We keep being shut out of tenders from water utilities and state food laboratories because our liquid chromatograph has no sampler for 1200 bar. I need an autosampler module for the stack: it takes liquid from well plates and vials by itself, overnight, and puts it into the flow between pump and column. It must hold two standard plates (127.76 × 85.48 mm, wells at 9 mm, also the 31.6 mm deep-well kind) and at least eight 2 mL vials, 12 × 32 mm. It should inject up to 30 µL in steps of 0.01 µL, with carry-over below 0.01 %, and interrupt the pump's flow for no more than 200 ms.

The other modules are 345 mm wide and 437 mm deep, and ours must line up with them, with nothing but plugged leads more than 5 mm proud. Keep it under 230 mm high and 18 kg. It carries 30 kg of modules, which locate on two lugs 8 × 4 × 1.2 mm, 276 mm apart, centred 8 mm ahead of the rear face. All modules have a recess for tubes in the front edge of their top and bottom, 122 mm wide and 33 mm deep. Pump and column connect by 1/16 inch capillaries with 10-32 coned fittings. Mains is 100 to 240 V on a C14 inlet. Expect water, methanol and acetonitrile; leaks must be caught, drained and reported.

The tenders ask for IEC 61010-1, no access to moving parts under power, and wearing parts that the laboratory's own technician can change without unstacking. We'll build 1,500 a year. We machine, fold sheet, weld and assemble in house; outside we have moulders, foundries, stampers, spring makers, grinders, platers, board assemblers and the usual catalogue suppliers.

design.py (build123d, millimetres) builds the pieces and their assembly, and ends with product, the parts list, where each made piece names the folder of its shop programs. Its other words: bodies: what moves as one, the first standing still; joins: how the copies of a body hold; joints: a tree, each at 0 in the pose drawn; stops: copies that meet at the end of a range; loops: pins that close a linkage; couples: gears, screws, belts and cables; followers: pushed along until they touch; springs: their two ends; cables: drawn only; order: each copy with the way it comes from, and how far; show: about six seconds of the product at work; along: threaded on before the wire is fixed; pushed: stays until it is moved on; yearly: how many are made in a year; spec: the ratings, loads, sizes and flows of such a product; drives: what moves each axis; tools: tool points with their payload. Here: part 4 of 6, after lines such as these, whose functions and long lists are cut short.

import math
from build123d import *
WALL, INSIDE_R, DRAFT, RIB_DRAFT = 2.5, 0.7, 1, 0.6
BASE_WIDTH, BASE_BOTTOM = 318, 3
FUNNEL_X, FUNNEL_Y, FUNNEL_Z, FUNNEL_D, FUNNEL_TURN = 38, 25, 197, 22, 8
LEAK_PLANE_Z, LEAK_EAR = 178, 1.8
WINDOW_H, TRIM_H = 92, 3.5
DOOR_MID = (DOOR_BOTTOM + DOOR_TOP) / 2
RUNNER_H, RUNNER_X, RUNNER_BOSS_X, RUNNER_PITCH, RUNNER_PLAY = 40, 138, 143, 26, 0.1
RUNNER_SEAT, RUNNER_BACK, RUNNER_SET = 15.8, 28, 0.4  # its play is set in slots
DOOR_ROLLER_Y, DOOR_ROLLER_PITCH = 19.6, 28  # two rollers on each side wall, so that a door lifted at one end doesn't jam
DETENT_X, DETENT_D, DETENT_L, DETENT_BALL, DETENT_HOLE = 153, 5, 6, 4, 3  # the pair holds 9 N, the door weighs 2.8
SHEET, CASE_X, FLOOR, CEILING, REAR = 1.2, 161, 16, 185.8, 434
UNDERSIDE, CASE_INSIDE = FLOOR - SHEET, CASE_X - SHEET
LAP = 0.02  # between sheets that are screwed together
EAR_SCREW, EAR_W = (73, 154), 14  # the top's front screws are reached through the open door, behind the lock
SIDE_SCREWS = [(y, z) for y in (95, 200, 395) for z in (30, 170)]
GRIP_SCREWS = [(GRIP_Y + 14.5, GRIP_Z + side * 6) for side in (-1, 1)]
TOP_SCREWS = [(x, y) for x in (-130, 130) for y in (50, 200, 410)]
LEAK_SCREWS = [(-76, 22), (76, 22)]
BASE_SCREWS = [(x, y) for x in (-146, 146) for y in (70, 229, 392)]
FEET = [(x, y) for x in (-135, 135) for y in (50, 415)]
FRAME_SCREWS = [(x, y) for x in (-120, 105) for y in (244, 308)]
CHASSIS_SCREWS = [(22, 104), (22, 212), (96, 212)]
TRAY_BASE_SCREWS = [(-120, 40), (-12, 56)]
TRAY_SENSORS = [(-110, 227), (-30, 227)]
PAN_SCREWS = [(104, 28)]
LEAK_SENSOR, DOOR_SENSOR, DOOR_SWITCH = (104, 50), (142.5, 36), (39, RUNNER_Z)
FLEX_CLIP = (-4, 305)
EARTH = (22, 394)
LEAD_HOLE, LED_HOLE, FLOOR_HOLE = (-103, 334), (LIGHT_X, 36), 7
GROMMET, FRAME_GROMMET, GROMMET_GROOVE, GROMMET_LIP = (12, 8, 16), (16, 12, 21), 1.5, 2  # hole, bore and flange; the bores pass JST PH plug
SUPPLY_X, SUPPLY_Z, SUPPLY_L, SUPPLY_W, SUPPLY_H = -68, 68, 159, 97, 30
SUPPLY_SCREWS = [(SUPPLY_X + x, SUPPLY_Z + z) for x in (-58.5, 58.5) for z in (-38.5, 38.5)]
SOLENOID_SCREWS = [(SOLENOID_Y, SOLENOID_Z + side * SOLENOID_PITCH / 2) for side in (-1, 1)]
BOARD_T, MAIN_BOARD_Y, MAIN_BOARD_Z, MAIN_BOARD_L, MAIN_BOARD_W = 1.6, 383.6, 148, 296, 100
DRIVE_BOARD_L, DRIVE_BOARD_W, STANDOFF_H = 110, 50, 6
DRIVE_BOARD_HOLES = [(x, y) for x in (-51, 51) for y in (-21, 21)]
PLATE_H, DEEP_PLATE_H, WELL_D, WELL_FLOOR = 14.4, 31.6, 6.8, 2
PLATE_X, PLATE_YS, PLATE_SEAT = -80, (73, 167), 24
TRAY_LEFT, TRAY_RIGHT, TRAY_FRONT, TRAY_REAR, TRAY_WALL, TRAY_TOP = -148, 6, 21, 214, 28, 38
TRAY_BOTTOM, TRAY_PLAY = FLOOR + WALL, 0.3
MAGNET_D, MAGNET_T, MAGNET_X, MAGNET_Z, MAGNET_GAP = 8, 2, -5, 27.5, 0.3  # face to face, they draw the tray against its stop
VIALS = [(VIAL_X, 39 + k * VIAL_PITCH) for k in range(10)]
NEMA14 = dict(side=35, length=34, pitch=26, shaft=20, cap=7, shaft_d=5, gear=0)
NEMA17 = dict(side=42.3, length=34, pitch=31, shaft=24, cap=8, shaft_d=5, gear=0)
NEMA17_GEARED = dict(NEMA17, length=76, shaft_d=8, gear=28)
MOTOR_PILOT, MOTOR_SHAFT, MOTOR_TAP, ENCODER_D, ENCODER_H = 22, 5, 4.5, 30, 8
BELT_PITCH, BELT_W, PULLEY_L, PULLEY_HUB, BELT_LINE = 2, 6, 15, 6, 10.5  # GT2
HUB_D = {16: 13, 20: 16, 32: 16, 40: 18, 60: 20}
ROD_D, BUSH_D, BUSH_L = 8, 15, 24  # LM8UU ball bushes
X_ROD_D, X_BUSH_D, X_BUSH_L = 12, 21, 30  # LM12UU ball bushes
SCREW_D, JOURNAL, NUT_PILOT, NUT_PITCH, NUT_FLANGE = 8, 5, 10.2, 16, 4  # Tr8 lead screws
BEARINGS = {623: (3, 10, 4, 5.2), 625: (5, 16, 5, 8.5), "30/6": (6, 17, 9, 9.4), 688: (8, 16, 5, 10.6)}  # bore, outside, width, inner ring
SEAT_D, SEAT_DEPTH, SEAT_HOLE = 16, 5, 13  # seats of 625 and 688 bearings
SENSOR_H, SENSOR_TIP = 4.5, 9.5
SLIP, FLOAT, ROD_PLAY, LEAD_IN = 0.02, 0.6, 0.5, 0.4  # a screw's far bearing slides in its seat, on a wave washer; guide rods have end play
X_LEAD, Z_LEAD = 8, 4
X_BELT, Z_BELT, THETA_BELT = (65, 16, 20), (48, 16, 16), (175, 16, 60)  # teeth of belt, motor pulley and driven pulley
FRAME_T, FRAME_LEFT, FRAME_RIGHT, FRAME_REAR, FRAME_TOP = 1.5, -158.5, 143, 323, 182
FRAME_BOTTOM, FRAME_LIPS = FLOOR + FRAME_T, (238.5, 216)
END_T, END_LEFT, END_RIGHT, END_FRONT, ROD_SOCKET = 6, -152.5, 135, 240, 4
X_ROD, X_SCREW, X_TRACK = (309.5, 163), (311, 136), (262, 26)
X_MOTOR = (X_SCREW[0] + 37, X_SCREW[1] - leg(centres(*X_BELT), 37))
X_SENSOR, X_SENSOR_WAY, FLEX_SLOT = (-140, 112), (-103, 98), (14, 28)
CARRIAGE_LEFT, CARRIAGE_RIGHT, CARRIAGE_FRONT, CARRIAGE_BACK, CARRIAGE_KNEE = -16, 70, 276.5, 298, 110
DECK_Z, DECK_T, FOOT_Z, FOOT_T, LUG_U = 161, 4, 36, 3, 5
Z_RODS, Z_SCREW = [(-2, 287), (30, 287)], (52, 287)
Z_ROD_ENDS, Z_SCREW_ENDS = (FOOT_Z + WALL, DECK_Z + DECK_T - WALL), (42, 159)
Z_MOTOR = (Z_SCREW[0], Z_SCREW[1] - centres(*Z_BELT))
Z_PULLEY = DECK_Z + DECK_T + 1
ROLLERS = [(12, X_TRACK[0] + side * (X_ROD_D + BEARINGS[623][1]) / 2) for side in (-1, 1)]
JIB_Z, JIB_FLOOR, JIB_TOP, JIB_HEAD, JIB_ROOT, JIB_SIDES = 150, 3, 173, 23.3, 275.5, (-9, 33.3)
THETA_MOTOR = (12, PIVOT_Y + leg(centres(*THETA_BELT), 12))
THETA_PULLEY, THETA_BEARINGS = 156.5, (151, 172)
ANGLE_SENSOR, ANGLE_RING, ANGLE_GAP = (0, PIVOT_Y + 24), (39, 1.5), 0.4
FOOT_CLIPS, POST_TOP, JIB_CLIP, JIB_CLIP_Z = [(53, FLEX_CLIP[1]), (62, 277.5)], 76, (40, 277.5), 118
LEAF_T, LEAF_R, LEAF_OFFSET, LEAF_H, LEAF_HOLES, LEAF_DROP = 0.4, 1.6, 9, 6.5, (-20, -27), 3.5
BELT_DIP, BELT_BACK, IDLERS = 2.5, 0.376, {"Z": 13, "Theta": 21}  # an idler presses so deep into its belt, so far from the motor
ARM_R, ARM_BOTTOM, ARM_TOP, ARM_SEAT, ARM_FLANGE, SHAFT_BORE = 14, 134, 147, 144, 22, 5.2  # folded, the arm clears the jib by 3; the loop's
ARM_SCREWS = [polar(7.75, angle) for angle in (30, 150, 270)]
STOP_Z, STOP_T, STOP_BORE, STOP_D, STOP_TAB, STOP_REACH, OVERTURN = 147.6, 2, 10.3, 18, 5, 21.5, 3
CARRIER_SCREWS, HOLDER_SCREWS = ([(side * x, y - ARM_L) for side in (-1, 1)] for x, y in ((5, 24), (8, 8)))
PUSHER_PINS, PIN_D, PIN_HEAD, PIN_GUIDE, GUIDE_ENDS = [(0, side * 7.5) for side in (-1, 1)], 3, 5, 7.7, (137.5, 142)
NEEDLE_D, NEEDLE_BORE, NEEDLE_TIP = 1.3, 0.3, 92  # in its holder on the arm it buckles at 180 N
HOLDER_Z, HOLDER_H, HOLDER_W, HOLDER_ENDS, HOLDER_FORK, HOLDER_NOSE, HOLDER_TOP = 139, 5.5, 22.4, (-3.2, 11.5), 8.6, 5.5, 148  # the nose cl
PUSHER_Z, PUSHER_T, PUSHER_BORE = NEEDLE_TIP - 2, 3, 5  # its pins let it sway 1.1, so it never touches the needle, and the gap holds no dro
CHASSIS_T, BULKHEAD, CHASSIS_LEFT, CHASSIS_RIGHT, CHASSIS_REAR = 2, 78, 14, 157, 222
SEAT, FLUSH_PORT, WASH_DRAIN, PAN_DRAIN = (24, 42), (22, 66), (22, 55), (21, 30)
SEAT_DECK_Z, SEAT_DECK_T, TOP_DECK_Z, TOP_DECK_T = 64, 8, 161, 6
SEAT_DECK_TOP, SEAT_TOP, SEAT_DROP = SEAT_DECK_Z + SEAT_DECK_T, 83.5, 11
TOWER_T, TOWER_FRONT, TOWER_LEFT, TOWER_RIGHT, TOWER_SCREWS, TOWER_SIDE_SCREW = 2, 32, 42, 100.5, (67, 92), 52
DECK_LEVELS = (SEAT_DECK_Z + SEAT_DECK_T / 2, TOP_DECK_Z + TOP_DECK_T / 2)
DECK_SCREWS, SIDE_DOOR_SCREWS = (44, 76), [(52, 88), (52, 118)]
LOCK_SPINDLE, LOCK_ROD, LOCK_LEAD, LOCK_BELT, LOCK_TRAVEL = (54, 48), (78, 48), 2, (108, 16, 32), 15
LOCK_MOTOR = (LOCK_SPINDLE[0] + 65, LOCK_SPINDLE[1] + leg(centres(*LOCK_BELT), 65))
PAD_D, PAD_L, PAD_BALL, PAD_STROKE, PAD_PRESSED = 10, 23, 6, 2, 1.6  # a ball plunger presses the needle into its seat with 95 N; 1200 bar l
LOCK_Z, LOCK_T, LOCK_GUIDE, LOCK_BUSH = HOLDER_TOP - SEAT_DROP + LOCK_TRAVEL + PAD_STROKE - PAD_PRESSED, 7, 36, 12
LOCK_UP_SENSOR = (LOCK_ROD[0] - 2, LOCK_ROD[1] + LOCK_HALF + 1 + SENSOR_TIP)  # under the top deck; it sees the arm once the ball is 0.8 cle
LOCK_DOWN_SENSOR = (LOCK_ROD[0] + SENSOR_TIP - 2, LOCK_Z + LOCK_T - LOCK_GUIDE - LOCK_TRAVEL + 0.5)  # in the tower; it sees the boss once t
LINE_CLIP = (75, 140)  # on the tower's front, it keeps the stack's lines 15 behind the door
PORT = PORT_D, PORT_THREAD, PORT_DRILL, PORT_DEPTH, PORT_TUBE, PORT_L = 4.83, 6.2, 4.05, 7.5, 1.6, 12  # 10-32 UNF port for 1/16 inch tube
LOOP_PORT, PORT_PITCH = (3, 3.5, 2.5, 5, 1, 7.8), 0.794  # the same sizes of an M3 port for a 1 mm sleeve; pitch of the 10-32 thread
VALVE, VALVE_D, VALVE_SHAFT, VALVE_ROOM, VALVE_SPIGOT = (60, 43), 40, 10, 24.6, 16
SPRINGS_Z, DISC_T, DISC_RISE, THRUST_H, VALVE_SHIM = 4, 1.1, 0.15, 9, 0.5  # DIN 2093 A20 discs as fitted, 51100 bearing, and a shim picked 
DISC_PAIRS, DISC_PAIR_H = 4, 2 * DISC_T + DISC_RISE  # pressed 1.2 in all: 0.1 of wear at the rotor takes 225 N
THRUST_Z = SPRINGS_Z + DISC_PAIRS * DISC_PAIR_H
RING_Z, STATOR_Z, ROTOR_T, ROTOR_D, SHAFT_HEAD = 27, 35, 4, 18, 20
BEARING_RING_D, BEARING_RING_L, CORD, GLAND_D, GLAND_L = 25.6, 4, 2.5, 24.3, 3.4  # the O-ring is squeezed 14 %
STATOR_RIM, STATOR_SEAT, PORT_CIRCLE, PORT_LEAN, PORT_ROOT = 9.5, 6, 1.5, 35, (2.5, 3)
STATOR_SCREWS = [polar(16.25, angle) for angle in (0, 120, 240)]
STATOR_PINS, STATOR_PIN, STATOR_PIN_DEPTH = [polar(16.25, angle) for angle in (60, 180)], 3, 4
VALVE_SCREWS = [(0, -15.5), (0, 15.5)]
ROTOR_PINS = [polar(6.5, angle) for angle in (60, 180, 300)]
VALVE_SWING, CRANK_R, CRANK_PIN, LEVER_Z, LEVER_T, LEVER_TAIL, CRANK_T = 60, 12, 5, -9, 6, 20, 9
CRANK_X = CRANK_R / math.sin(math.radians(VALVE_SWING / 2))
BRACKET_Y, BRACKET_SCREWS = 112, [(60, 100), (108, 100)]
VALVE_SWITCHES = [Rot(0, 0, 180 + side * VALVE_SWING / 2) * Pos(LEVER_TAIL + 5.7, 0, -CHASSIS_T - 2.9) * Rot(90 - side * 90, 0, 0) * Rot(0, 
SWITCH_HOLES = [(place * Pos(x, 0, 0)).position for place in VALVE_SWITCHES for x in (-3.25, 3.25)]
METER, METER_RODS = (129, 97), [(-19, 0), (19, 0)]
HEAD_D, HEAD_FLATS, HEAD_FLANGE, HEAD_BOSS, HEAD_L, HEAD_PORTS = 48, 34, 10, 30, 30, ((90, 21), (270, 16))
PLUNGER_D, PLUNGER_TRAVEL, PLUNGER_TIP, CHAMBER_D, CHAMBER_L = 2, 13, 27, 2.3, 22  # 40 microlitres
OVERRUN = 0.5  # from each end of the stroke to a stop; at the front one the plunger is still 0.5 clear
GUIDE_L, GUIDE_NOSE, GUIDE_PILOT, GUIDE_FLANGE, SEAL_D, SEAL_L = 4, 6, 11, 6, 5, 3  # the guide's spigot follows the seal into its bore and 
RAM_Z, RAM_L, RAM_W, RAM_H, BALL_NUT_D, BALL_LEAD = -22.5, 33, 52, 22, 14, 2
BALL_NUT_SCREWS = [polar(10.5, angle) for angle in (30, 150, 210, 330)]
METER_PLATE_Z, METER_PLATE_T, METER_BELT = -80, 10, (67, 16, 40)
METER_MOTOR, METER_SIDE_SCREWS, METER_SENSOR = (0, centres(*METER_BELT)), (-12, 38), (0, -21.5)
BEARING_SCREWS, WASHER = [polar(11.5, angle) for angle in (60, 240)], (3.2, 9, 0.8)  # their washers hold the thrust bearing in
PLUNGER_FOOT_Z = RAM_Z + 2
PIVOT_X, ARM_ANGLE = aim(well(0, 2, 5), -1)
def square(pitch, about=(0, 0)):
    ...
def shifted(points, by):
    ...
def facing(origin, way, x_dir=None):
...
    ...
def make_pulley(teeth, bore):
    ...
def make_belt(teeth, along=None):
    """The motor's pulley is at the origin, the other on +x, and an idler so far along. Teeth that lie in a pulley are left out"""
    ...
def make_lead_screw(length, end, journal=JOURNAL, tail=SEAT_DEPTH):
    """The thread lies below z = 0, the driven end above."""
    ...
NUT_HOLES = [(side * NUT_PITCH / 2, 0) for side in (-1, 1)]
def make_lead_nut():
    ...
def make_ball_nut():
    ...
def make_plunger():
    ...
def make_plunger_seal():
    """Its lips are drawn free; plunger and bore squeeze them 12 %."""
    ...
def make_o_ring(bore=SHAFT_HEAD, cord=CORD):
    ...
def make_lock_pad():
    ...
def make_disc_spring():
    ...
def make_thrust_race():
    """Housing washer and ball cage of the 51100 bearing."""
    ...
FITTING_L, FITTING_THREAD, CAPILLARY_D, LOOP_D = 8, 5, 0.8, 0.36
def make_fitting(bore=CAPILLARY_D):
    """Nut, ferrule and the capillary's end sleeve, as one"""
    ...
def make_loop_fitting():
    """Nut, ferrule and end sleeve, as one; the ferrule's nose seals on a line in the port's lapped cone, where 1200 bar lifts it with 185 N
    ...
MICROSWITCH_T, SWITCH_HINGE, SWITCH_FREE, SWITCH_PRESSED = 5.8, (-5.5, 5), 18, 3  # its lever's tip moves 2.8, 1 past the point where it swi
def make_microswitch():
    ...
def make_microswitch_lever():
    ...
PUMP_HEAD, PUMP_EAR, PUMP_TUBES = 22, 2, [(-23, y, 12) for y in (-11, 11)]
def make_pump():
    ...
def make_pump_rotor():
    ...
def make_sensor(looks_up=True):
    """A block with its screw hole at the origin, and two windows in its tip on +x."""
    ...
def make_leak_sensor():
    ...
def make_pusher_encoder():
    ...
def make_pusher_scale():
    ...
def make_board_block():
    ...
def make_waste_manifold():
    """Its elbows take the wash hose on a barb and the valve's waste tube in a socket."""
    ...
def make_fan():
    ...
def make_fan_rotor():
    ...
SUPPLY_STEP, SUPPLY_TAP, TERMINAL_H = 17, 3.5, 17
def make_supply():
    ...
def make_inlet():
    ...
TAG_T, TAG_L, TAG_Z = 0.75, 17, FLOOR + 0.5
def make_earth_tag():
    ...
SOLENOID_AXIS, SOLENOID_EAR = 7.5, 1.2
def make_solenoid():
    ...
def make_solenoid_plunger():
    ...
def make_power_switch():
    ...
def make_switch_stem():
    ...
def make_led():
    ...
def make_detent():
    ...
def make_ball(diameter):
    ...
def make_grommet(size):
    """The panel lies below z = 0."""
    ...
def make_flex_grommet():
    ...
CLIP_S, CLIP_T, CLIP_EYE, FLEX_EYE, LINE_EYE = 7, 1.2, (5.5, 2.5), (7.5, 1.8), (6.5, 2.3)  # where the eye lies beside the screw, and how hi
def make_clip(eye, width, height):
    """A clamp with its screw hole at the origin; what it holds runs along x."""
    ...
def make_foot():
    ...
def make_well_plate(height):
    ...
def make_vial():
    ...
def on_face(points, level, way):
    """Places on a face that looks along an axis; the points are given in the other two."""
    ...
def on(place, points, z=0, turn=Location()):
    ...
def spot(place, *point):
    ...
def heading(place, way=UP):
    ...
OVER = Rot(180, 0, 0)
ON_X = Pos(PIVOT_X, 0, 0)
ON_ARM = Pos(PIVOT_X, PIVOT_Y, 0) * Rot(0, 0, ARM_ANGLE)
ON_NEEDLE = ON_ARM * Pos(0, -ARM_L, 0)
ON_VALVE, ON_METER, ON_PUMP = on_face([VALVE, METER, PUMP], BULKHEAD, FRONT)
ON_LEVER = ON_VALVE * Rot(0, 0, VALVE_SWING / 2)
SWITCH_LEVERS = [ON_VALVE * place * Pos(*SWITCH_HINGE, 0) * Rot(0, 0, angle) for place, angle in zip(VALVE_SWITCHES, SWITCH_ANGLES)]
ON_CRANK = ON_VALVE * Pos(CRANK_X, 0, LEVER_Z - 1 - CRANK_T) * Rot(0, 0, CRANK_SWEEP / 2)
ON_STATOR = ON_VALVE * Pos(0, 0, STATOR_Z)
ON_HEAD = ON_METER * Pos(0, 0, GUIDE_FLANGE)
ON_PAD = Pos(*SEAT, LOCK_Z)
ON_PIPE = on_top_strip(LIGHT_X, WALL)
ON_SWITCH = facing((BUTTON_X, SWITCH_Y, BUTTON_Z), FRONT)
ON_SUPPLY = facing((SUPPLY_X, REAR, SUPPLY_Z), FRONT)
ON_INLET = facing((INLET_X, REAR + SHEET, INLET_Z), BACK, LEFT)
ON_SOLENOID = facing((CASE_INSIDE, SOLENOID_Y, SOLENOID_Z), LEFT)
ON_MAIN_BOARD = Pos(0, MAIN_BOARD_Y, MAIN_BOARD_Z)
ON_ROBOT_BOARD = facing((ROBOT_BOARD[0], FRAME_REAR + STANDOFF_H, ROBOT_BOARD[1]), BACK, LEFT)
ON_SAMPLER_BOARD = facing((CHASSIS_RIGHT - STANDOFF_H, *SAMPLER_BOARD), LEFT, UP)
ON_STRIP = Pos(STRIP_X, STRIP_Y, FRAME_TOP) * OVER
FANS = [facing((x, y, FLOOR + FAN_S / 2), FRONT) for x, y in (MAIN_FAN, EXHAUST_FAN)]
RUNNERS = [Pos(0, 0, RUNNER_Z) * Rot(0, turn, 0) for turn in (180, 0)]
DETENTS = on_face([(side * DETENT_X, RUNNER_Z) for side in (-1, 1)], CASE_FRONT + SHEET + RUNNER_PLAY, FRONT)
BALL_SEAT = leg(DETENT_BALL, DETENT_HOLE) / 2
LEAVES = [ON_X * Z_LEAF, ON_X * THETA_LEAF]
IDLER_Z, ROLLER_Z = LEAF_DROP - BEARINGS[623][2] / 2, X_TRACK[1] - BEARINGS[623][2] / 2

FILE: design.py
ROLLER_SPACER = FOOT_Z - ROLLER_Z - BEARINGS[623][2]
DOOR_ROLLER_PLACES = [runner * place for runner in RUNNERS for place in on_face(DOOR_ROLLERS, DOOR_ROLLER_Y, BACK)]
SMALL_BEARINGS = on(ON_X, ROLLERS, ROLLER_Z) + [leaf * Pos(0, 0, IDLER_Z) for leaf in LEAVES] + DOOR_ROLLER_PLACES
SENSOR_SPACER = 13
ON_X_SENSOR = facing((X_SENSOR[0], FRAME_REAR - SENSOR_SPACER, X_SENSOR[1]), FRONT, LEFT)
ON_PLUNGER_SENSOR = ON_METER * Pos(*METER_SENSOR, METER_PLATE_Z + SENSOR_SPACER) * Rot(0, 0, 90)  # the ram's rear edge passes it, 1 away
ON_ANGLE_SENSOR = ON_X * Pos(*ANGLE_SENSOR, ANGLE_SENSOR_Z) * Rot(0, 0, -90)
ON_DOOR_SWITCH = facing((-CASE_INSIDE, *DOOR_SWITCH), RIGHT, FRONT)
MAGNETS = [facing((MAGNET_X, TRAY_REAR + side * MAGNET_GAP / 2, MAGNET_Z), (0, side, 0)) for side in (1, -1)]
BOARD_BLOCKS = on(ON_MAIN_BOARD, BLOCK_HOLES, BOARD_T)
TRAY_SENSOR_PLACES = on(Location(), TRAY_SENSORS, TRAY_BOTTOM, Rot(0, 0, -90))
ON_DOOR_SENSOR = Pos(*DOOR_SENSOR, FLOOR) * Rot(0, 0, -90)
LID_CLIPS = {LID_SCREWS[3]: 90, LID_SCREWS[5]: 180}
LOOP_CLIPS = [Pos(*ROOF_CLIP, FRAME_TOP) * OVER] + [ON_X * Pos(*point, JIB_TOP + WALL) * Rot(0, 0, turn) for point, turn in LID_CLIPS.items()]
ON_LINE_CLIP = facing((LINE_CLIP[0], TOWER_FRONT - TOWER_T, LINE_CLIP[1]), FRONT, UP)
ON_LOCK_UP = facing((*LOCK_UP_SENSOR, TOP_DECK_Z), DOWN, FRONT)
ON_LOCK_DOWN = facing((LOCK_DOWN_SENSOR[0], TOWER_FRONT, LOCK_DOWN_SENSOR[1]), BACK, LEFT)
FLEX_CLIPS = [Pos(*FLEX_CLIP, FRAME_BOTTOM), ON_X * Pos(*FOOT_CLIPS[0], Z_SCREW_ENDS[0]), ON_X * Pos(*FOOT_CLIPS[1], POST_TOP) * Rot(0, 0, 180), ON_X * Pos(*JIB_CLIP, JIB_CLIP_Z) * OVER]
CLINCH_NUTS = on_face(BRACKET_SCREWS, FLOOR, DOWN) + on_face(PUMP_SCREWS, BULKHEAD + CHASSIS_T, BACK) + on_face(TOWER_NUTS, TOWER_FRONT, BACK) + on_face([LOCK_DOWN_SENSOR], TOWER_FRONT - TOWER_T, FRONT)
PAN_BOSS = FLOOR + 3.5
ON_LEAK_SENSOR = Pos(*LEAK_SENSOR, PAN_BOSS) * Rot(0, 0, 180)

# Each motor: its size, its flange, and the thickness of what it is screwed to
MOTORS = {
    "X": (NEMA17, facing((END_RIGHT, *X_MOTOR), RIGHT), END_T),
    "Z": (NEMA14, ON_X * Pos(*Z_MOTOR, DECK_Z), DECK_T),
    "Theta": (NEMA14, ON_X * Pos(*THETA_MOTOR, JIB_Z), JIB_FLOOR),
    "Lock": (NEMA14, Pos(*LOCK_MOTOR, TOP_DECK_Z), TOP_DECK_T),
    "Metering": (NEMA17, ON_METER * Pos(*METER_MOTOR, METER_PLATE_Z) * OVER, METER_PLATE_T),
    "Valve": (NEMA17_GEARED, facing((VALVE[0] + CRANK_X, BRACKET_Y, VALVE[1]), FRONT, LEFT), CHASSIS_T),
}
FLANGE = {axis: motor[1] for axis, motor in MOTORS.items()}
MOTOR_BODY = FLANGE | {"Theta": FLANGE["Theta"] * Rot(0, 0, 180)}  # the theta motor's sockets face away from the arm
# Each screw: the shoulder at its driven end, its thread's length, its lead, and its nut
SPINDLES = {
    "X": (facing((END_RIGHT, *X_SCREW), RIGHT), END_RIGHT - END_LEFT - FLOAT, X_LEAD, facing((PIVOT_X + LUG_U, *X_SCREW), RIGHT, UP)),
    "Z": (ON_X * Pos(*Z_SCREW, Z_SCREW_ENDS[1]), Z_SCREW_ENDS[1] - Z_SCREW_ENDS[0] - FLOAT, Z_LEAD, ON_X * Pos(*Z_SCREW, JIB_Z)),
    "Lock": (Pos(*LOCK_SPINDLE, TOP_DECK_Z), TOP_DECK_Z - SEAT_DECK_TOP - FLOAT, LOCK_LEAD, Pos(*LOCK_SPINDLE, LOCK_Z) * Rot(0, 0, 90)),
    "Metering": (ON_METER * Pos(0, 0, METER_PLATE_Z) * OVER, 37, BALL_LEAD, ON_METER * Pos(0, 0, RAM_BACK)),
}
SHOULDER, NUT = ({axis: spindle[k] for axis, spindle in SPINDLES.items()} for k in (0, 3))
HUB_Z = {"X": END_T + 2, "Z": Z_PULLEY - Z_SCREW_ENDS[1], "Lock": TOP_DECK_T + 1, "Metering": METER_PLATE_T + 1}
BELTS = {"X": X_BELT, "Z": Z_BELT, "Theta": THETA_BELT, "Lock": LOCK_BELT, "Metering": METER_BELT}
WHEEL = {axis: SHOULDER[axis] * Pos(0, 0, z) for axis, z in HUB_Z.items()} | {"Theta": ON_ARM * Pos(0, 0, THETA_PULLEY) * Rot(0, 0, SHAFT_CLOCK)}
WHEEL_BORE = {"X": JOURNAL, "Z": JOURNAL, "Theta": BEARINGS[688][0], "Lock": JOURNAL, "Metering": BEARINGS["30/6"][0]}
PINION = {axis: FLANGE[axis] * Pos(0, 0, (FLANGE[axis].inverse() * WHEEL[axis]).position.Z) for axis in BELTS}
SCREW_BEARINGS = [SHOULDER[axis] * Pos(0, 0, z) for axis in ("X", "Z", "Lock") for z in (-SPINDLES[axis][1] - SEAT_DEPTH, 0)]
WAVE_WASHERS = [ON_ARM * Pos(0, 0, SHAFT_TOP)] + [place * Pos(0, 0, -FLOAT) for place in SCREW_BEARINGS[::2]]
SET_SCREWS = [hub * facing((0, FLAT_DEPTH - bore / 2 - SET_SCREW_L, PULLEY_HUB / 2), FRONT) for axis in BELTS for hub, bore in ((PINION[axis], MOTOR_SHAFT), (WHEEL[axis], WHEEL_BORE[axis]))]
SET_SCREWS.append(SEAT_SCREW * Pos(0, 0, SET_SCREW_L + SEAT_FLATS / 2 + TOWER_FRONT - SEAT[1]))
CRANK_SCREW = ON_CRANK * CRANK_SET_SCREW * Pos(0, 0, CRANK_SCREW_L - CRANK_HUB + CRANK_BORE / 2 - FLAT_DEPTH)
FITTINGS = [ON_STATOR * place for k, place in enumerate(STATOR_PORTS) if k != 2] + [ON_HEAD * place for place in METER_PORTS] + [Pos(*SEAT, 0) * SEAT_PORT]
DISC_SPRINGS = [ON_VALVE * Pos(0, 0, SPRINGS_Z + k * DISC_PAIR_H + z) * (Pos(0, 0, DISC_T + DISC_RISE) * OVER if k % 2 else Location()) for k in range(DISC_PAIRS) for z in (0, DISC_T)]
STANDOFFS = on_face(ROBOT_STANDOFFS, FRAME_REAR, BACK) + on_face(SAMPLER_STANDOFFS, CHASSIS_RIGHT, LEFT)
ROD_TAP, Z_ROD_L, METER_ROD_L = 12, Z_ROD_ENDS[1] - Z_ROD_ENDS[0], METER_SOCKET - METER_PLATE_Z - CHASSIS_T
X_ROD_L, LOCK_ROD_L = END_RIGHT - END_LEFT + 2 * ROD_SOCKET - ROD_PLAY, TOP_DECK_Z - SEAT_DECK_TOP + 2 * DECK_SOCKET - ROD_PLAY
RAM_STOPS = [(METER_PLATE_Z, RAM_BACK - PLUNGER_TRAVEL - OVERRUN - METER_PLATE_Z), (RAM_Z + OVERRUN, -CHASSIS_T - RAM_Z - OVERRUN)]  # start and length of the rear and front sleeves


def belt_place(axis):
    return facing(spot(PINION[axis], 0, 0, BELT_LINE), heading(PINION[axis]), WHEEL[axis].position - PINION[axis].position)


def lug_face(z):
    return PIVOT_X + LUG_U + 4.2 - (X_ROD[1] - 5 - z) * math.tan(math.radians(RIB_DRAFT))


# Set screws, and the machine screws and nuts of robot, lock, metering drive and valve drive, go in with medium threadlocker.
TAPPING = "TAPPING 2.9x9.5"
SCREWS = {
    "Low corner screw": ("ISO7380 M3x5", on_face(LOW_CORNERS, REAR + SHEET, BACK)),
    "Corner screw": ("ISO7380 M3x6", on_face(CORNERS, REAR + 2 * SHEET, BACK)),
    "Ear screw": ("ISO7380 M3x5", [facing((side * (CASE_INSIDE - LAP - SHEET), *EAR_SCREW), (-side, 0, 0)) for side in (-1, 1)]),
    "Side screw": (TAPPING, on_face(SIDE_SCREWS, -CASE_INSIDE, RIGHT) + on_face(SIDE_SCREWS + GRIP_SCREWS, CASE_INSIDE, LEFT)),
    "Top screw": (TAPPING, on_face(TOP_SCREWS, CEILING, DOWN) + on_face(LEAK_SCREWS, CEILING - LEAK_EAR, DOWN)),
    "Base screw": ("ISO7380 M3x6", on_face(BASE_SCREWS, UNDERSIDE - WALL, DOWN)),
    "Runner screw": (TAPPING, on_face(RUNNER_SCREWS, RUNNER_SEAT, BACK)),
    "Door roller screw": (TAPPING, [place * Pos(0, 0, BEARINGS[623][2]) for place in DOOR_ROLLER_PLACES]),
    "Door switch screw": ("ISO7380 M3x8", on(ON_DOOR_SWITCH, [(0, 0)], SENSOR_H)),
    "Block screw": ("ISO7380 M3x5", on(ON_MAIN_BOARD, BLOCK_HOLES, 0, OVER)),
    "Panel screw": ("ISO7380 M3x6", on_face(BLOCK_SCREWS, REAR + SHEET, BACK)),
    "Solenoid screw": ("ISO7380 M3x5", on_face(SOLENOID_SCREWS, CASE_INSIDE - SOLENOID_EAR, LEFT)),
    "Door sensor screw": ("ISO7380 M3x8", on(ON_DOOR_SENSOR, [(0, 0)], SENSOR_H)),
    "Supply screw": ("ISO7380 M3x4", on_face(SUPPLY_SCREWS, REAR + SHEET, BACK)),
    "Earth screw": ("ISO7380 M4x5", on_face([EARTH], TAG_Z + TAG_T, UP)),
    "Pan screw": ("ISO7380 M3x6", on_face(PAN_SCREWS, PAN_BOSS, UP)),
    "Leak sensor screw": ("ISO7380 M3x12", on_face([LEAK_SENSOR], PAN_BOSS + SENSOR_H, UP)),
    "Tray base screw": ("ISO7380 M3x6", on_face(TRAY_BASE_SCREWS, TRAY_BOTTOM, UP)),
    "Tray sensor screw": ("ISO7380 M3x10", on_face(TRAY_SENSORS, TRAY_BOTTOM + SENSOR_H, UP)),
    "Frame screw": ("ISO7380 M3x5", on_face(FRAME_SCREWS, UNDERSIDE, DOWN)),
    "End screw": ("ISO7380 M3x6", [place * Pos(0, 0, FRAME_T) for x in END_XS for place in end_screws(x)]),
    "X sensor screw": ("ISO7380 M3x20", on(ON_X_SENSOR, [(0, 0)], SENSOR_H)),
    "Robot board screw": ("ISO7380 M3x6", on(ON_ROBOT_BOARD, DRIVE_BOARD_HOLES, BOARD_T)),
    "Strip screw": ("ISO7380 M3x5", on(ON_STRIP, STRIP_HOLES, BOARD_T)),
    "X nut screw": ("ISO4762 M3x8", [facing((lug_face(X_SCREW[1] + z), X_SCREW[0], X_SCREW[1] + z), RIGHT) for z, _ in NUT_HOLES]),
    "Deck rod screw": ("ISO4762 M4x10", on(ON_X, Z_RODS, DECK_Z + DECK_T)),
    "Foot rod screw": ("ISO4762 M4x10", on(ON_X, Z_RODS, FOOT_Z, OVER)),
    "Roller screw": ("ISO4762 M3x18", on(ON_X, ROLLERS, ROLLER_Z, OVER)),
    "Z idler screw": ("ISO4762 M3x10", on(LEAVES[0], [(0, 0)], IDLER_Z + BEARINGS[623][2])),
    "Theta idler screw": ("ISO4762 M3x10", on(LEAVES[1], [(0, 0)], IDLER_Z + BEARINGS[623][2])),
    "Z tensioner screw": ("TAPPING 2.9x6.5", on(LEAVES[0], LEAF_SCREWS)),
    "Theta tensioner screw": ("TAPPING 2.9x6.5", on(LEAVES[1], LEAF_SCREWS)),
    "Z nut screw": ("ISO4762 M3x8", on(NUT["Z"], NUT_HOLES, JIB_FLOOR)),
    "Lid screw": (TAPPING, [ON_X * Pos(*point, JIB_TOP + WALL + CLIP_T * (point in LID_CLIPS)) for point in LID_SCREWS]),
    "Angle sensor screw": (TAPPING, on(ON_ANGLE_SENSOR, [(0, 0)], SENSOR_H)),
    "Frame clip screw": ("ISO7380 M3x4", [place * Pos(0, 0, CLIP_T) for place in (FLEX_CLIPS[0], LOOP_CLIPS[0])]),
    "Foot clip screw": ("TAPPING 2.9x6.5", [place * Pos(0, 0, CLIP_T) for place in FLEX_CLIPS[1:3]]),
    "Jib clip screw": ("TAPPING 2.9x6.5", on(FLEX_CLIPS[3], [(0, 0)], CLIP_T)),
    "Arm screw": ("ISO7380 M3x6", on(ON_ARM, ARM_SCREWS, ARM_SEAT - WALL, OVER)),
    "Carrier screw": ("ISO7380 M3x6", on(ON_ARM, CARRIER_SCREWS, ARM_BOTTOM - WALL, OVER)),
    "Holder screw": ("ISO7380 M3x10", on(ON_ARM, HOLDER_SCREWS, HOLDER_Z + HOLDER_H)),
    "Chassis screw": ("ISO7380 M3x6", on_face(CHASSIS_SCREWS, FLOOR + CHASSIS_T, UP)),
    "Sampler board screw": ("ISO7380 M3x6", on(ON_SAMPLER_BOARD, DRIVE_BOARD_HOLES, BOARD_T)),
    "Valve screw": ("ISO4762 M3x8", on(ON_VALVE, VALVE_SCREWS, -CHASSIS_T, OVER)),
    "Stator screw": ("ISO4762 M4x20", on(ON_STATOR, STATOR_SCREWS, STATOR_SEAT)),
    "Switch screw": ("ISO4762 M2x8", on(ON_VALVE, [(hole.X, hole.Y) for hole in SWITCH_HOLES], -CHASSIS_T - MICROSWITCH_T, OVER)),
    "Bracket screw": ("ISO7380 M3x6", on_face(BRACKET_SCREWS, FLOOR + 2 * CHASSIS_T, UP)),
    "Pump screw": ("ISO7380 M3x6", on_face(PUMP_SCREWS, BULKHEAD - PUMP_EAR, FRONT)),
    "Head screw": ("ISO4762 M4x25", on(ON_HEAD, METER_RODS, HEAD_FLANGE)),
    "Metering rod screw": ("ISO4762 M4x16", on(ON_METER, METER_RODS, METER_PLATE_BACK, OVER)),
    "Metering plate screw": ("ISO7380 M3x6", on_face(METER_PLATE_SCREWS, CHASSIS_RIGHT, RIGHT)),
    "Ball nut screw": ("ISO4762 M3x10", on(ON_METER, BALL_NUT_SCREWS, RAM_BACK - NUT_FLANGE, OVER)),
    "Plunger sensor screw": ("ISO7380 M3x25", on(ON_PLUNGER_SENSOR, [(0, 0)], SENSOR_H)),
    "Bearing screw": ("ISO7380 M3x6", on(ON_METER, BEARING_SCREWS, METER_PLATE_Z + WASHER[2])),
    "Tower screw": ("ISO7380 M3x6", [place for z in DECK_LEVELS for place in tower_screws(z, TOWER_T)]),
    "Seat deck screw": ("ISO4762 M3x6", on_face([(x, DECK_LEVELS[0]) for x in DECK_SCREWS], BULKHEAD + CHASSIS_T, BACK)),
    "Lock nut screw": ("ISO7380 M3x10", on(NUT["Lock"], NUT_HOLES, LOCK_T - 2)),
    "Lock up screw": ("ISO7380 M3x10", on(ON_LOCK_UP, [(0, 0)], SENSOR_H)),
    "Lock down screw": ("ISO7380 M3x8", on(ON_LOCK_DOWN, [(0, 0)], SENSOR_H)),
    "Line clip screw": ("ISO7380 M3x5", on(ON_LINE_CLIP, [(0, 0)], CLIP_T)),
    "Side door screw": ("ISO7380 M3x10", on_face(SIDE_DOOR_SCREWS, SIDE_DOOR_Y, FRONT)),
} | {f"{axis} motor screw": (f"ISO4762 M3x{int(plate + 4) // 2 * 2}", on(place, square(size["pitch"]), plate)) for axis, (size, place, plate) in MOTORS.items()}


def screws(name):
    size, places = SCREWS[name]
    screw = make_screw(size)
    return [place * screw for place in places]


def spindle(axis, *journals):
    return SHOULDER[axis] * make_lead_screw(SPINDLES[axis][1], HUB_Z[axis] + PULLEY_L, *journals)


if __name__ == "__main__":
    runner, trim, drive_board, tensioner, pinion = make_door_runner(), make_trim_strip(), make_drive_board(), make_tensioner(), make_pulley(16, MOTOR_SHAFT)
    assembly = Compound(children=[
        Location() * make_case(),  # Case-1
        Location() * make_top_plate(),  # Top plate-1
        Location() * make_top_cover(),  # Top cover-1
        NAMEPLATE_PLACE * make_nameplate(),  # Nameplate-1
        ON_PIPE * make_light_pipe(),  # Light pipe-1
        ON_PIPE * Pos(0, 0, -8) * make_led(),  # Status LED-1
        Location() * make_leak_plane(),  # Leak plane-1
        Pos(FUNNEL_X, FUNNEL_Y, FUNNEL_Z) * Rot(0, 0, -FUNNEL_TURN) * make_funnel(),  # Funnel-1
        Location() * make_base(),  # Base-1
        *[Pos(*point, BASE_BOTTOM) * make_foot() for point in FEET],  # Foot
        ON_SWITCH * make_power_switch(),  # Power switch-1
        ON_SWITCH * make_switch_stem(),  # Switch stem-1
        ON_SWITCH * Pos(0, 0, 15.2) * make_power_button(),  # Power button-1

        Location() * make_left_cover(),  # Left cover-1
        Location() * make_right_cover(),  # Right cover-1
        Location() * make_side_grip(),  # Side grip-1
        Location() * make_door_frame(),  # Door frame-1
        Pos(0, 0, DOOR_MID) * make_window(),  # Window-1
        *[Pos(0, 0, DOOR_MID + side * (WINDOW_H + TRIM_H) / 2) * trim for side in (-1, 1)],  # Trim strip
        *[place * runner for place in RUNNERS],  # Door runner
        *[place * make_detent() for place in DETENTS],  # Detent
        *[place * Pos(0, 0, RUNNER_PLAY - BALL_SEAT) * make_ball(DETENT_BALL) for place in DETENTS],  # Detent ball
        ON_SOLENOID * make_solenoid(),  # Door solenoid-1
        ON_SOLENOID * make_solenoid_plunger(),  # Solenoid plunger-1
        ON_DOOR_SENSOR * make_sensor(False),  # Door sensor-1
        ON_DOOR_SWITCH * make_sensor(False),  # Door switch-1
        RUNNERS[0] * facing((DETENT_X, RUNNER_BACK, 0), FRONT) * make_rod(*DOOR_MAGNET, 0.15),  # Door magnet-1
        ON_SUPPLY * make_supply(),  # Power supply-1
        ON_INLET * make_inlet(),  # Mains inlet-1
        Pos(*EARTH, FLOOR) * ring(4.3, 8, TAG_Z - FLOOR),  # Earth washer-1
        Pos(*EARTH, TAG_Z) * make_earth_tag(),  # Earth tag-1
        *[place * make_grommet(GROMMET) for place in (Pos(*LEAD_HOLE, FLOOR), Pos(*LED_HOLE, CEILING) * OVER)],  # Grommet
        on_face([X_SENSOR_WAY], FRAME_REAR, FRONT)[0] * make_grommet(FRAME_GROMMET),  # Frame grommet-1
        on_face([FLEX_SLOT], FRAME_REAR, BACK)[0] * make_flex_grommet(),  # Flex grommet-1
        *[place * make_clip(CLIP_EYE, 0.6, 0.6) for place in LOOP_CLIPS],  # Loop clip
        *[place * make_clip(FLEX_EYE, 7, 2) for place in FLEX_CLIPS],  # Flex clip
        ON_LINE_CLIP * make_clip(LINE_EYE, 5, 3),  # Line clip-1
        *[place * make_clinch_nut() for place in CLINCH_NUTS],  # Clinch nut
        *[place * make_fan() for place in FANS],  # Fan
        *[place * make_fan_rotor() for place in FANS],  # Fan rotor
        Location() * make_lower_foam(),  # Lower foam-1
        Location() * make_upper_foam(),  # Upper foam-1
        ON_MAIN_BOARD * make_main_board(),  # Main board-1
        *[place * make_board_block() for place in BOARD_BLOCKS],  # Board block
        *[place * drive_board for place in (ON_ROBOT_BOARD, ON_SAMPLER_BOARD)],  # Drive board
        *[place * ring(3, CLINCH_HOLE, STANDOFF_H) for place in STANDOFFS],  # Standoff
        ON_STRIP * make_light_strip(),  # Light strip-1
        Location() * make_drip_pan(),  # Drip pan-1
        Pos(*PAN_DRAIN, 0) * make_waste_manifold(),  # Waste manifold-1
        ON_LEAK_SENSOR * make_leak_sensor(),  # Leak sensor-1
        Location() * make_tray_base(),  # Tray base-1
        *[place * make_sensor(False) for place in TRAY_SENSOR_PLACES],  # Tray sensor
        Location() * make_tray(),  # Tray-1
        *[place * make_rod(MAGNET_D, MAGNET_T, 0.15) for place in MAGNETS],  # Magnet
        Pos(PLATE_X, PLATE_YS[0], PLATE_SEAT) * make_well_plate(PLATE_H),  # Well plate-1
        Pos(PLATE_X, PLATE_YS[1], PLATE_SEAT) * make_well_plate(DEEP_PLATE_H),  # Deep well plate-1
        *[Pos(*point, PLATE_SEAT) * make_vial() for point in VIALS],  # Vial
        Location() * make_robot_frame(),  # Robot frame-1
        Location() * make_left_end_plate(),  # Left end plate-1
        Location() * make_right_end_plate(),  # Right end plate-1
        *[place * make_rod(X_ROD_D, X_ROD_L, 0.5) for place in on_face([X_ROD, X_TRACK], END_LEFT - ROD_SOCKET, RIGHT)],  # X rod
        ON_X_SENSOR * make_sensor(),  # Home sensor-1
        ON_PLUNGER_SENSOR * make_sensor(False),  # Plunger sensor-1
        *[place * OVER * ring(3.2, 6, SENSOR_SPACER) for place in (ON_X_SENSOR, ON_PLUNGER_SENSOR)],  # Sensor spacer
        ON_X * make_carriage(),  # Carriage-1
        ON_X * make_carriage_foot(),  # Carriage foot-1
        *[ON_X * facing((x, *X_ROD), RIGHT) * make_ball_bush(X_ROD_D, X_BUSH_D, X_BUSH_L) for x in (CARRIAGE_LEFT, CARRIAGE_RIGHT - X_BUSH_L)],  # X bush
        *[place * make_rod(ROD_D, Z_ROD_L, tap=ROD_TAP) for place in on(ON_X, Z_RODS, Z_ROD_ENDS[0])],  # Z rod
        *[place * make_outer_ring(623) for place in SMALL_BEARINGS],  # Roller
        *[place * make_inner_ring(623) for place in SMALL_BEARINGS],  # Roller inner ring
        *[place * ring(3.1, 5, ROLLER_SPACER) for place in on(ON_X, ROLLERS, FOOT_Z - ROLLER_SPACER)],  # Roller spacer
        *[place * ring(3.1, 5, IDLER_Z) for place in LEAVES],  # Idler spacer
        *[place * make_nut() for place in on(ON_X, ROLLERS, FOOT_Z + FOOT_T) + [leaf * Pos(0, 0, -LEAF_T) * OVER for leaf in LEAVES]],  # Nut
        *[place * tensioner for place in LEAVES],  # Tensioner
        ON_X * make_jib(),  # Jib-1
        ON_X * make_jib_lid(),  # Jib lid-1
        *[ON_X * Pos(*point) * make_ball_bush() for point in Z_BUSHES],  # Z bush
        *[ON_ARM * Pos(0, 0, z) * make_outer_ring(688) for z in THETA_BEARINGS],  # Theta bearing
        *[ON_ARM * Pos(0, 0, z) * make_inner_ring(688) for z in THETA_BEARINGS],  # Theta inner ring
        *[ON_ARM * Pos(0, 0, z) * ring(8.05, 10, 0.5) for z in (THETA_PULLEY - 0.5, THETA_PULLEY + PULLEY_L)],  # Shim
        *[place * ring(12, SEAT_D - 0.2, FLOAT) for place in WAVE_WASHERS],  # Wave washer
        ON_ARM * Pos(0, 0, THETA_PULLEY + PULLEY_HUB) * OVER * ring(HUB_D[THETA_BELT[2]] + 0.05, *ANGLE_RING),  # Angle ring-1
        ON_ANGLE_SENSOR * make_sensor(),  # Angle sensor-1
        ON_ARM * make_theta_shaft(),  # Theta shaft-1
        ON_ARM * Pos(0, 0, STOP_Z) * make_stop_ring(),  # Stop ring-1
        ON_ARM * make_arm(),  # Arm-1
        *[place * make_insert() for place in on(ON_ARM, CARRIER_SCREWS, ARM_BOTTOM, OVER) + on(ON_ARM, HOLDER_SCREWS, HOLDER_Z)],  # Arm insert
        ON_NEEDLE * make_needle_carrier(),  # Needle carrier-1
        ON_NEEDLE * make_needle_holder(),  # Needle holder-1
        ON_NEEDLE * Pos(0, 0, NEEDLE_TIP) * make_needle(),  # Needle-1
        ON_NEEDLE * HOLDER_PORT * make_loop_fitting(),  # Loop fitting-1
        ON_NEEDLE * make_pusher_encoder(),  # Pusher encoder-1
        ON_NEEDLE * Pos(0, 0, PUSHER_Z) * make_pusher(),  # Pusher-1
        ON_NEEDLE * Pos(0, 0, PUSHER_Z + 0.5) * make_pusher_scale(),  # Pusher scale-1
        *[place * make_pusher_pin() for place in on(ON_NEEDLE, PUSHER_PINS, PUSHER_Z)],  # Pusher pin
        *[place * make_pusher_spring() for place in on(ON_NEEDLE, PUSHER_PINS, PUSHER_Z + PUSHER_T)],  # Pusher spring
        Location() * make_sampler_chassis(),  # Sampler chassis-1
        Location() * make_seat_deck(),  # Seat deck-1
        Location() * make_top_deck(),  # Top deck-1
        Location() * make_tower(),  # Tower-1
        Location() * make_side_door(),  # Side door-1
        Location() * make_wash_cup(),  # Wash cup-1
        Pos(*SEAT, 0) * make_needle_seat(),  # Needle seat-1
        Pos(*SEAT, SEAT_RING_Z) * make_o_ring(*SEAT_RING),  # Seat seal-1
        Pos(*SEAT, INSERT_Z) * make_seat_insert(),  # Seat insert-1
        Pos(*SEAT, 0) * make_seat_cap(),  # Seat cap-1
        Location() * make_lock_arm(),  # Lock arm-1
        ON_PAD * make_lock_pad(),  # Lock pad-1
        ON_PAD * Pos(0, 0, PAD_BALL / 2 - PAD_STROKE) * make_ball(PAD_BALL),  # Pad ball-1
        ON_PAD * Pos(0, 0, LOCK_T) * make_nut(PAD_D, 16, 5),  # Pad nut-1
        Pos(*LOCK_ROD, SEAT_DECK_TOP - DECK_SOCKET) * make_rod(ROD_D, LOCK_ROD_L),  # Lock rod-1
        *[Pos(*LOCK_ROD, LOCK_Z + LOCK_T - z) * ring(ROD_D + 0.04, LOCK_BUSH, LOCK_BUSH) for z in (LOCK_GUIDE, LOCK_BUSH)],  # Lock bush
        ON_LOCK_UP * make_sensor(False),  # Lock up sensor-1
        ON_LOCK_DOWN * make_sensor(),  # Lock down sensor-1
        ON_PUMP * make_pump(),  # Flush pump-1
        ON_PUMP * make_pump_rotor(),  # Pump rotor-1
        ON_VALVE * make_valve_body(),  # Valve body-1
        ON_VALVE * Pos(0, 0, -CHASSIS_T) * ring(VALVE_SHAFT + 0.04, VALVE_BUSH, SPRINGS_Z + CHASSIS_T),  # Valve bush-1
        *[place * make_disc_spring() for place in DISC_SPRINGS],  # Disc spring
        ON_VALVE * Pos(0, 0, THRUST_Z) * make_thrust_race(),  # Thrust bearing-1
        ON_VALVE * Pos(0, 0, THRUST_Z + THRUST_H - 2.6) * ring(VALVE_SHAFT, 24, 2.6),  # Thrust washer-1
        ON_VALVE * Pos(0, 0, THRUST_Z + THRUST_H) * ring(VALVE_SHAFT + 0.1, 16, VALVE_SHIM),  # Valve shim-1
        ON_LEVER * make_valve_shaft(),  # Valve shaft-1
        *[place * make_rod(DRIVE_PIN, 6, 0.2) for place in on(ON_LEVER, ROTOR_PINS, ROTOR_Z - DRIVE_PIN_DEPTH)],  # Drive pin
        ON_LEVER * Pos(0, 0, ROTOR_Z) * make_rotor_seal(),  # Rotor seal-1
        ON_VALVE * Pos(0, 0, RING_Z - BEARING_RING_L) * make_bearing_ring(),  # Bearing ring-1
        ON_VALVE * Pos(0, 0, RING_Z + CORD / 2) * make_o_ring(),  # Isolation seal-1
        *[place * make_rod(STATOR_PIN, RING_L + 2 * STATOR_PIN_DEPTH) for place in on(ON_VALVE, STATOR_PINS, RING_Z - STATOR_PIN_DEPTH)],  # Stator pin
        ON_VALVE * Pos(0, 0, RING_Z) * make_stator_ring(),  # Stator ring-1
        ON_STATOR * make_stator_head(),  # Stator head-1
        *[place * make_fitting() for place in FITTINGS],  # Fitting
        ON_STATOR * STATOR_PORTS[2] * make_fitting(0),  # Port plug-1
        ON_LEVER * Pos(0, 0, LEVER_Z) * make_valve_lever(),  # Valve lever-1
        ON_LEVER * facing((0, -LEVER_HUB / 2, CROSS_Z), BACK) * make_rod(CROSS_PIN, LEVER_HUB),  # Cross pin-1
        *[ON_VALVE * place * make_microswitch() for place in VALVE_SWITCHES],  # Valve switch
        *[place * make_microswitch_lever() for place in SWITCH_LEVERS],  # Switch lever
        Location() * make_valve_bracket(),  # Valve bracket-1
        ON_CRANK * make_valve_crank(),  # Valve crank-1
        CRANK_SCREW * make_set_screw(4, CRANK_SCREW_L),  # Crank screw-1
        ON_CRANK * Pos(CRANK_R, 0, 0) * make_rod(CRANK_PIN, 16, 0.5),  # Crank pin-1
        ON_HEAD * make_metering_head(),  # Metering head-1
        ON_HEAD * Pos(0, 0, GUIDE_L) * make_plunger_seal(),  # Plunger seal-1
        ON_METER * make_plunger_guide(),  # Plunger guide-1
        ON_METER * make_plunger(),  # Plunger-1
        ON_METER * Pos(0, 0, PLUNGER_FOOT_Z) * make_plunger_spring(),  # Plunger spring-1
        ON_METER * make_ram(),  # Ram-1
        *[place * make_rod(ROD_D - 0.02, METER_ROD_L, tap=ROD_TAP) for place in on(ON_METER, METER_RODS, METER_PLATE_Z - METER_SOCKET)],  # Metering rod
        *[place * ring(ROD_D + 0.1, 11, RAM_STOPS[0][1]) for place in on(ON_METER, METER_RODS, RAM_STOPS[0][0])],  # Ram stop
        *[place * ring(ROD_D + 0.1, 11, RAM_STOPS[1][1]) for place in on(ON_METER, METER_RODS, RAM_STOPS[1][0])],  # Front stop
        ON_METER * make_metering_plate(),  # Metering plate-1
        SHOULDER["Metering"] * make_outer_ring("30/6"),  # Metering bearing-1
        SHOULDER["Metering"] * make_inner_ring("30/6"),  # Metering inner ring-1
        *[place * ring(*WASHER) for place in on(ON_METER, BEARING_SCREWS, METER_PLATE_Z)],  # Bearing washer
        SHOULDER["Metering"] * Pos(0, 0, BEARINGS["30/6"][2]) * ring(6.1, 9, HUB_Z["Metering"] - BEARINGS["30/6"][2]),  # Metering spacer-1
        *[place * make_outer_ring(625) for place in SCREW_BEARINGS],  # Screw bearing
        *[place * make_inner_ring(625) for place in SCREW_BEARINGS],  # Screw inner ring
        spindle("X"),  # X lead screw-1
        spindle("Z"),  # Z lead screw-1
        spindle("Lock"),  # Lock lead screw-1
        spindle("Metering", BEARINGS["30/6"][0], 0),  # Metering lead screw-1
        NUT["X"] * make_lead_nut(),  # X nut-1
        NUT["Z"] * make_lead_nut(),  # Z nut-1
        NUT["Lock"] * make_lead_nut(),  # Lock nut-1
        NUT["Metering"] * make_ball_nut(),  # Metering nut-1
        FLANGE["X"] * make_motor(NEMA17),  # X motor-1
        FLANGE["X"] * make_motor_shaft(NEMA17),  # X motor shaft-1
        FLANGE["X"] * make_encoder(NEMA17),  # X encoder-1
        FLANGE["Z"] * make_motor(NEMA14),  # Z motor-1
        FLANGE["Z"] * make_motor_shaft(NEMA14),  # Z motor shaft-1
        FLANGE["Z"] * make_encoder(NEMA14),  # Z encoder-1
        MOTOR_BODY["Theta"] * make_motor(NEMA14),  # Theta motor-1
        FLANGE["Theta"] * make_motor_shaft(NEMA14),  # Theta motor shaft-1
        MOTOR_BODY["Theta"] * make_encoder(NEMA14),  # Theta encoder-1
        FLANGE["Lock"] * make_motor(NEMA14),  # Lock motor-1
        FLANGE["Lock"] * make_motor_shaft(NEMA14),  # Lock motor shaft-1
        FLANGE["Metering"] * make_motor(NEMA17),  # Metering motor-1
        FLANGE["Metering"] * make_motor_shaft(NEMA17),  # Metering motor shaft-1
        FLANGE["Valve"] * make_motor(NEMA17_GEARED),  # Valve motor-1
        ON_CRANK * Pos(0, 0, CRANK_T - NEMA17["shaft"]) * Rot(0, 0, -90) * make_motor_shaft(NEMA17_GEARED),  # Valve motor shaft-1
        *[PINION[axis] * pinion for axis in BELTS],  # Motor pulley
        WHEEL["X"] * make_pulley(X_BELT[2], WHEEL_BORE["X"]),  # X pulley-1
        belt_place("X") * make_belt(X_BELT),  # X belt-1
        WHEEL["Z"] * make_pulley(Z_BELT[2], WHEEL_BORE["Z"]),  # Z pulley-1
        belt_place("Z") * make_belt(Z_BELT, IDLERS["Z"]),  # Z belt-1
        WHEEL["Theta"] * make_pulley(THETA_BELT[2], WHEEL_BORE["Theta"]),  # Theta pulley-1
        belt_place("Theta") * make_belt(THETA_BELT, IDLERS["Theta"]),  # Theta belt-1
        WHEEL["Lock"] * make_pulley(LOCK_BELT[2], WHEEL_BORE["Lock"]),  # Lock pulley-1
        belt_place("Lock") * make_belt(LOCK_BELT),  # Lock belt-1
        WHEEL["Metering"] * make_pulley(METER_BELT[2], WHEEL_BORE["Metering"]),  # Metering pulley-1
        belt_place("Metering") * make_belt(METER_BELT),  # Metering belt-1
        *[place * make_set_screw() for place in SET_SCREWS],  # Set screw
        *screws("Low corner screw"),  # Low corner screw
        *screws("Corner screw"),  # Corner screw
        *screws("Ear screw"),  # Ear screw
        *screws("Side screw"),  # Side screw
        *screws("Top screw"),  # Top screw
        *screws("Base screw"),  # Base screw
        *screws("Runner screw"),  # Runner screw
        *screws("Door roller screw"),  # Door roller screw
        *screws("Door switch screw"),  # Door switch screw
        *screws("Block screw"),  # Block screw
        *screws("Panel screw"),  # Panel screw
        *screws("Solenoid screw"),  # Solenoid screw
        *screws("Door sensor screw"),  # Door sensor screw
        *screws("Supply screw"),  # Supply screw
        *screws("Earth screw"),  # Earth screw
        *screws("Pan screw"),  # Pan screw
        *screws("Leak sensor screw"),  # Leak sensor screw
        *screws("Tray base screw"),  # Tray base screw
        *screws("Tray sensor screw"),  # Tray sensor screw
        *screws("Frame screw"),  # Frame screw
        *screws("End screw"),  # End screw
        *screws("X sensor screw"),  # X sensor screw
        *screws("Robot board screw"),  # Robot board screw
        *screws("Strip screw"),  # Strip screw
        *screws("X nut screw"),  # X nut screw
        *screws("Deck rod screw"),  # Deck rod screw
        *screws("Foot rod screw"),  # Foot rod screw
        *screws("Roller screw"),  # Roller screw
        *screws("Z idler screw"),  # Z idler screw
        *screws("Theta idler screw"),  # Theta idler screw
        *screws("Z tensioner screw"),  # Z tensioner screw
        *screws("Theta tensioner screw"),  # Theta tensioner screw
        *screws("Z nut screw"),  # Z nut screw
        *screws("Lid screw"),  # Lid screw
        *screws("Angle sensor screw"),  # Angle sensor screw
        *screws("Frame clip screw"),  # Frame clip screw
        *screws("Foot clip screw"),  # Foot clip screw
        *screws("Jib clip screw"),  # Jib clip screw
        *screws("Arm screw"),  # Arm screw
        *screws("Carrier screw"),  # Carrier screw
        *screws("Holder screw"),  # Holder screw
        *screws("Chassis screw"),  # Chassis screw
        *screws("Sampler board screw"),  # Sampler board screw
        *screws("Valve screw"),  # Valve screw
        *screws("Stator screw"),  # Stator screw
        *screws("Switch screw"),  # Switch screw
        *screws("Bracket screw"),  # Bracket screw
        *screws("Pump screw"),  # Pump screw
        *screws("Head screw"),  # Head screw
        *screws("Metering rod screw"),  # Metering rod screw
        *screws("Metering plate screw"),  # Metering plate screw
        *screws("Ball nut screw"),  # Ball nut screw
        *screws("Plunger sensor screw"),  # Plunger sensor screw
        *screws("Bearing screw"),  # Bearing screw
        *screws("Tower screw"),  # Tower screw
        *screws("Seat deck screw"),  # Seat deck screw
        *screws("Lock nut screw"),  # Lock nut screw
        *screws("Lock up screw"),  # Lock up screw
        *screws("Lock down screw"),  # Lock down screw
        *screws("Line clip screw"),  # Line clip screw
        *screws("Side door screw"),  # Side door screw
        *screws("X motor screw"),  # X motor screw
        *screws("Z motor screw"),  # Z motor screw
        *screws("Theta motor screw"),  # Theta motor screw
        *screws("Lock motor screw"),  # Lock motor screw
        *screws("Metering motor screw"),  # Metering motor screw
        *screws("Valve motor screw"),  # Valve motor screw
    ])

# ---- The product
WHITE, BLACK, DARK, TINTED = "#e3e1e4 plastic", "#141414 plastic", "#34363a plastic", "#10181c plastic"

MADE = {
    ("PC-ABS V0", WHITE): ["Top cover", "Nameplate", "Base", "Power button", "Left cover", "Right cover", "Door frame"],
    ("PC-ABS V0", DARK): ["Side grip"],
    ("ABS", "#c4c8cc paint"): ["Trim strip"],
    ("PC", TINTED): ["Window", "Light pipe"],
    ("PP", "clear"): ["Side door"],
    ("PP", BLACK): ["Funnel", "Leak plane", "Drip pan", "Wash cup"],
    ("PBT-GF30", DARK): ["Tray", "Tray base"],
    ("PA6-GF30", BLACK): ["Carriage", "Carriage foot", "Jib", "Jib lid", "Arm", "Needle carrier"],
    ("acetal (POM)", "#d8d0b8 plastic"): ["Door runner", "Pusher", "Bearing ring"],
    ("PEEK", "#b9a888 plastic"): ["Seat insert"],
    ("polyimide", "#6b5a3c plastic"): ["Rotor seal"],
    ("phosphor bronze", "bronze"): ["Plunger guide"],
    ("foam", "#26272a plastic"): ["Lower foam", "Upper foam"],  # flame-retardant beads
    ("galvanised steel DX51D", "zinc steel"): ["Case", "Top plate", "Robot frame"],
    ("stainless steel 304", "stainless steel"): ["Sampler chassis", "Valve bracket", "Tower", "Valve lever", "Stop ring", "Pusher pin", "Pusher spring", "Plunger spring"],
    ("stainless steel 303", "stainless steel"): ["Theta shaft", "Seat cap", "Valve body", "Valve shaft", "Stator ring"],
    ("stainless steel 316", "stainless steel"): ["Needle", "Needle holder", "Needle seat", "Stator head", "Metering head"],
    ("stainless spring steel 301", "stainless steel"): ["Tensioner"],
    ("aluminium 6061-T6", "aluminium"): ["Left end plate", "Right end plate", "Seat deck", "Top deck", "Lock arm", "Metering plate", "Valve crank"],
    ("brass C360", "brass"): ["Ram"],
    ("FR4", "green plastic"): ["Main board", "Drive board", "Light strip"],
}


def bought(name, material, finish, grams, *threads, **words):
    return {"bought": name, "material": material, "finish": finish, "grams": grams, **({"threads": list(threads)} if threads else {}), **words}


def thread(d, start, end, male=False):
    return {"male": male, "d": d, "pitch": {3: 0.5, 4: 0.7, CAP_THREAD: CAP_PITCH, PAD_D: 1.5, PORT_D: PORT_PITCH}[d], "from": list(start), "to": list(end)}


def taps(d, points, start, end):
    return [thread(d, (*point, start), (*point, end)) for point in points]


def rod(length, tap=0, d=ROD_D):
    ends = taps(4, [(0, 0)], 0, tap) + taps(4, [(0, 0)], length, length - tap) if tap else []
    return bought(f"hardened ground shaft {d} h6 x {length:g}" + ", both ends tapped M4" * bool(tap), "hardened shaft steel", "ground steel", round(0.0061 * d**2 * length), *ends)


def pulley(teeth, bore):
    grams = {16: 3.3, 20: 5.5, 32: 10, 40: 15, 60: 30}[teeth]
    return bought(f"GT2 timing pulley with tapped hub, {teeth} teeth, bore {bore}", "aluminium 6061", "aluminium", grams, thread(3, (0, -bore / 2, PULLEY_HUB / 2), (0, -HUB_D[teeth] / 2, PULLEY_HUB / 2)))


ENCODED = ("X", "Z", "Theta")
DETENT, SOLENOID = "press-fit ball plunger 5 x 6, ball 4, 3.5 to 7 N", "solenoid bolt 24 V 3 W, continuous duty, with return spring and mounting ears, bolt 5, stroke 4.5"
PAD = "stainless ball plunger M10 x 23, socket, heavy spring, 57 to 104 N"
POWER_SWITCH, MICROSWITCH = "latching push switch 8.5 x 8.5, 30 V 0.3 A", "subminiature microswitch with lever, 13 x 6, 3 A"
FAN, FLUSH_PUMP, THRUST = "axial fan with brushless motor, 60 x 60 x 25, 24 V 2 W", "peristaltic pump with gear motor 24 V 5 W, 6 mL/min", "stainless axial ball bearing 51100"
SCREW_THRUST = "double-row angular contact ball bearing 30/6, 6 x 17 x 9, static rating 1.4 kN"
PORT_SCREW = thread(PORT_D, (0, 0, 0), (0, 0, -FITTING_THREAD), True)
pieces = {name: {"folder": name.lower().replace(" ", "_"), "material": material, "finish": finish} for (material, finish), names in MADE.items() for name in names}
pieces["Tensioner"]["flexible"] = pieces["Pusher pin"]["set"] = True
pieces["Needle seat"]["threads"] = [thread(CAP_THREAD, *[(0, 0, z) for z in SEAT_THREAD], True)]
pieces["Seat cap"]["threads"] = [thread(CAP_THREAD, (0, 0, CAP_Z), (0, 0, SEAT_THREAD[1]))]
pieces["Lock arm"]["threads"] = [thread(PAD_D, (*SEAT, LOCK_Z), (*SEAT, LOCK_Z + LOCK_T))]
pieces |= {name: {"bought": size} for name, (size, _) in SCREWS.items()}
pieces |= {name: {"bought": size} for size, names in {
    "BEARING 623": ["Roller", "Roller inner ring"], "BEARING 625": ["Screw bearing", "Screw inner ring"],
    "BEARING 688": ["Theta bearing", "Theta inner ring"], "ISO4026 M4x5": ["Crank screw"], "INSERT M3x4": ["Arm insert"], "MAGNET 4x3": ["Door magnet"],
    "ISO4026 M3x4": ["Set screw"], "ISO4032 M3": ["Nut"], "ISO2338 2x6": ["Drive pin"], "ISO2338 3x18": ["Cross pin"],
    "ISO2338 3x16": ["Stator pin"], "ISO4035 M10": ["Pad nut"], "CLINCH M3": ["Clinch nut"], "MAGNET 8x2": ["Magnet"], "STANDOFF M3x6": ["Standoff"], "FOOT 12x3": ["Foot"], "LED 3": ["Status LED"],
}.items() for name in names}
for name in ("Drive pin", "Cross pin", "Stator pin", "Pad nut", "Valve screw", "Stator screw", "Head screw", "Holder screw"):  # where solvent can reach
    pieces[name]["material"] = "stainless steel A2"
for name in ("Clinch nut", "Standoff"):  # the kind made for stainless sheet
    pieces[name] |= {"material": "hardened stainless steel 17-4 PH", "finish": "stainless steel"}
pieces |= {
    "Power switch": bought(POWER_SWITCH, "pa66", BLACK, 1),
    "Switch stem": bought(POWER_SWITCH, "pom", "white plastic", 0.13),
    "Detent": bought(DETENT, "stainless steel", "stainless steel", 0.5),
    "Detent ball": bought(DETENT, "stainless steel 420", "ground steel", 0.26),
    "Door solenoid": bought(SOLENOID, "zinc steel", "zinc steel", 24),
    "Solenoid plunger": bought(SOLENOID, "steel", "steel", 5),
    "Lock pad": bought(PAD, "stainless steel 303", "stainless steel", 8, thread(PAD_D, (0, 0, 0), (0, 0, PAD_L), True)),
    "Pad ball": bought(PAD, "stainless steel 420", "ground steel", 0.9),
    "Power supply": bought("enclosed power supply 100 to 240 V, 24 V 150 W, 6.5 A, 159 x 97 x 30", "aluminium", "aluminium", 480, *taps(3, shifted(SUPPLY_SCREWS, (-SUPPLY_X, -SUPPLY_Z)), 0, SUPPLY_TAP)),
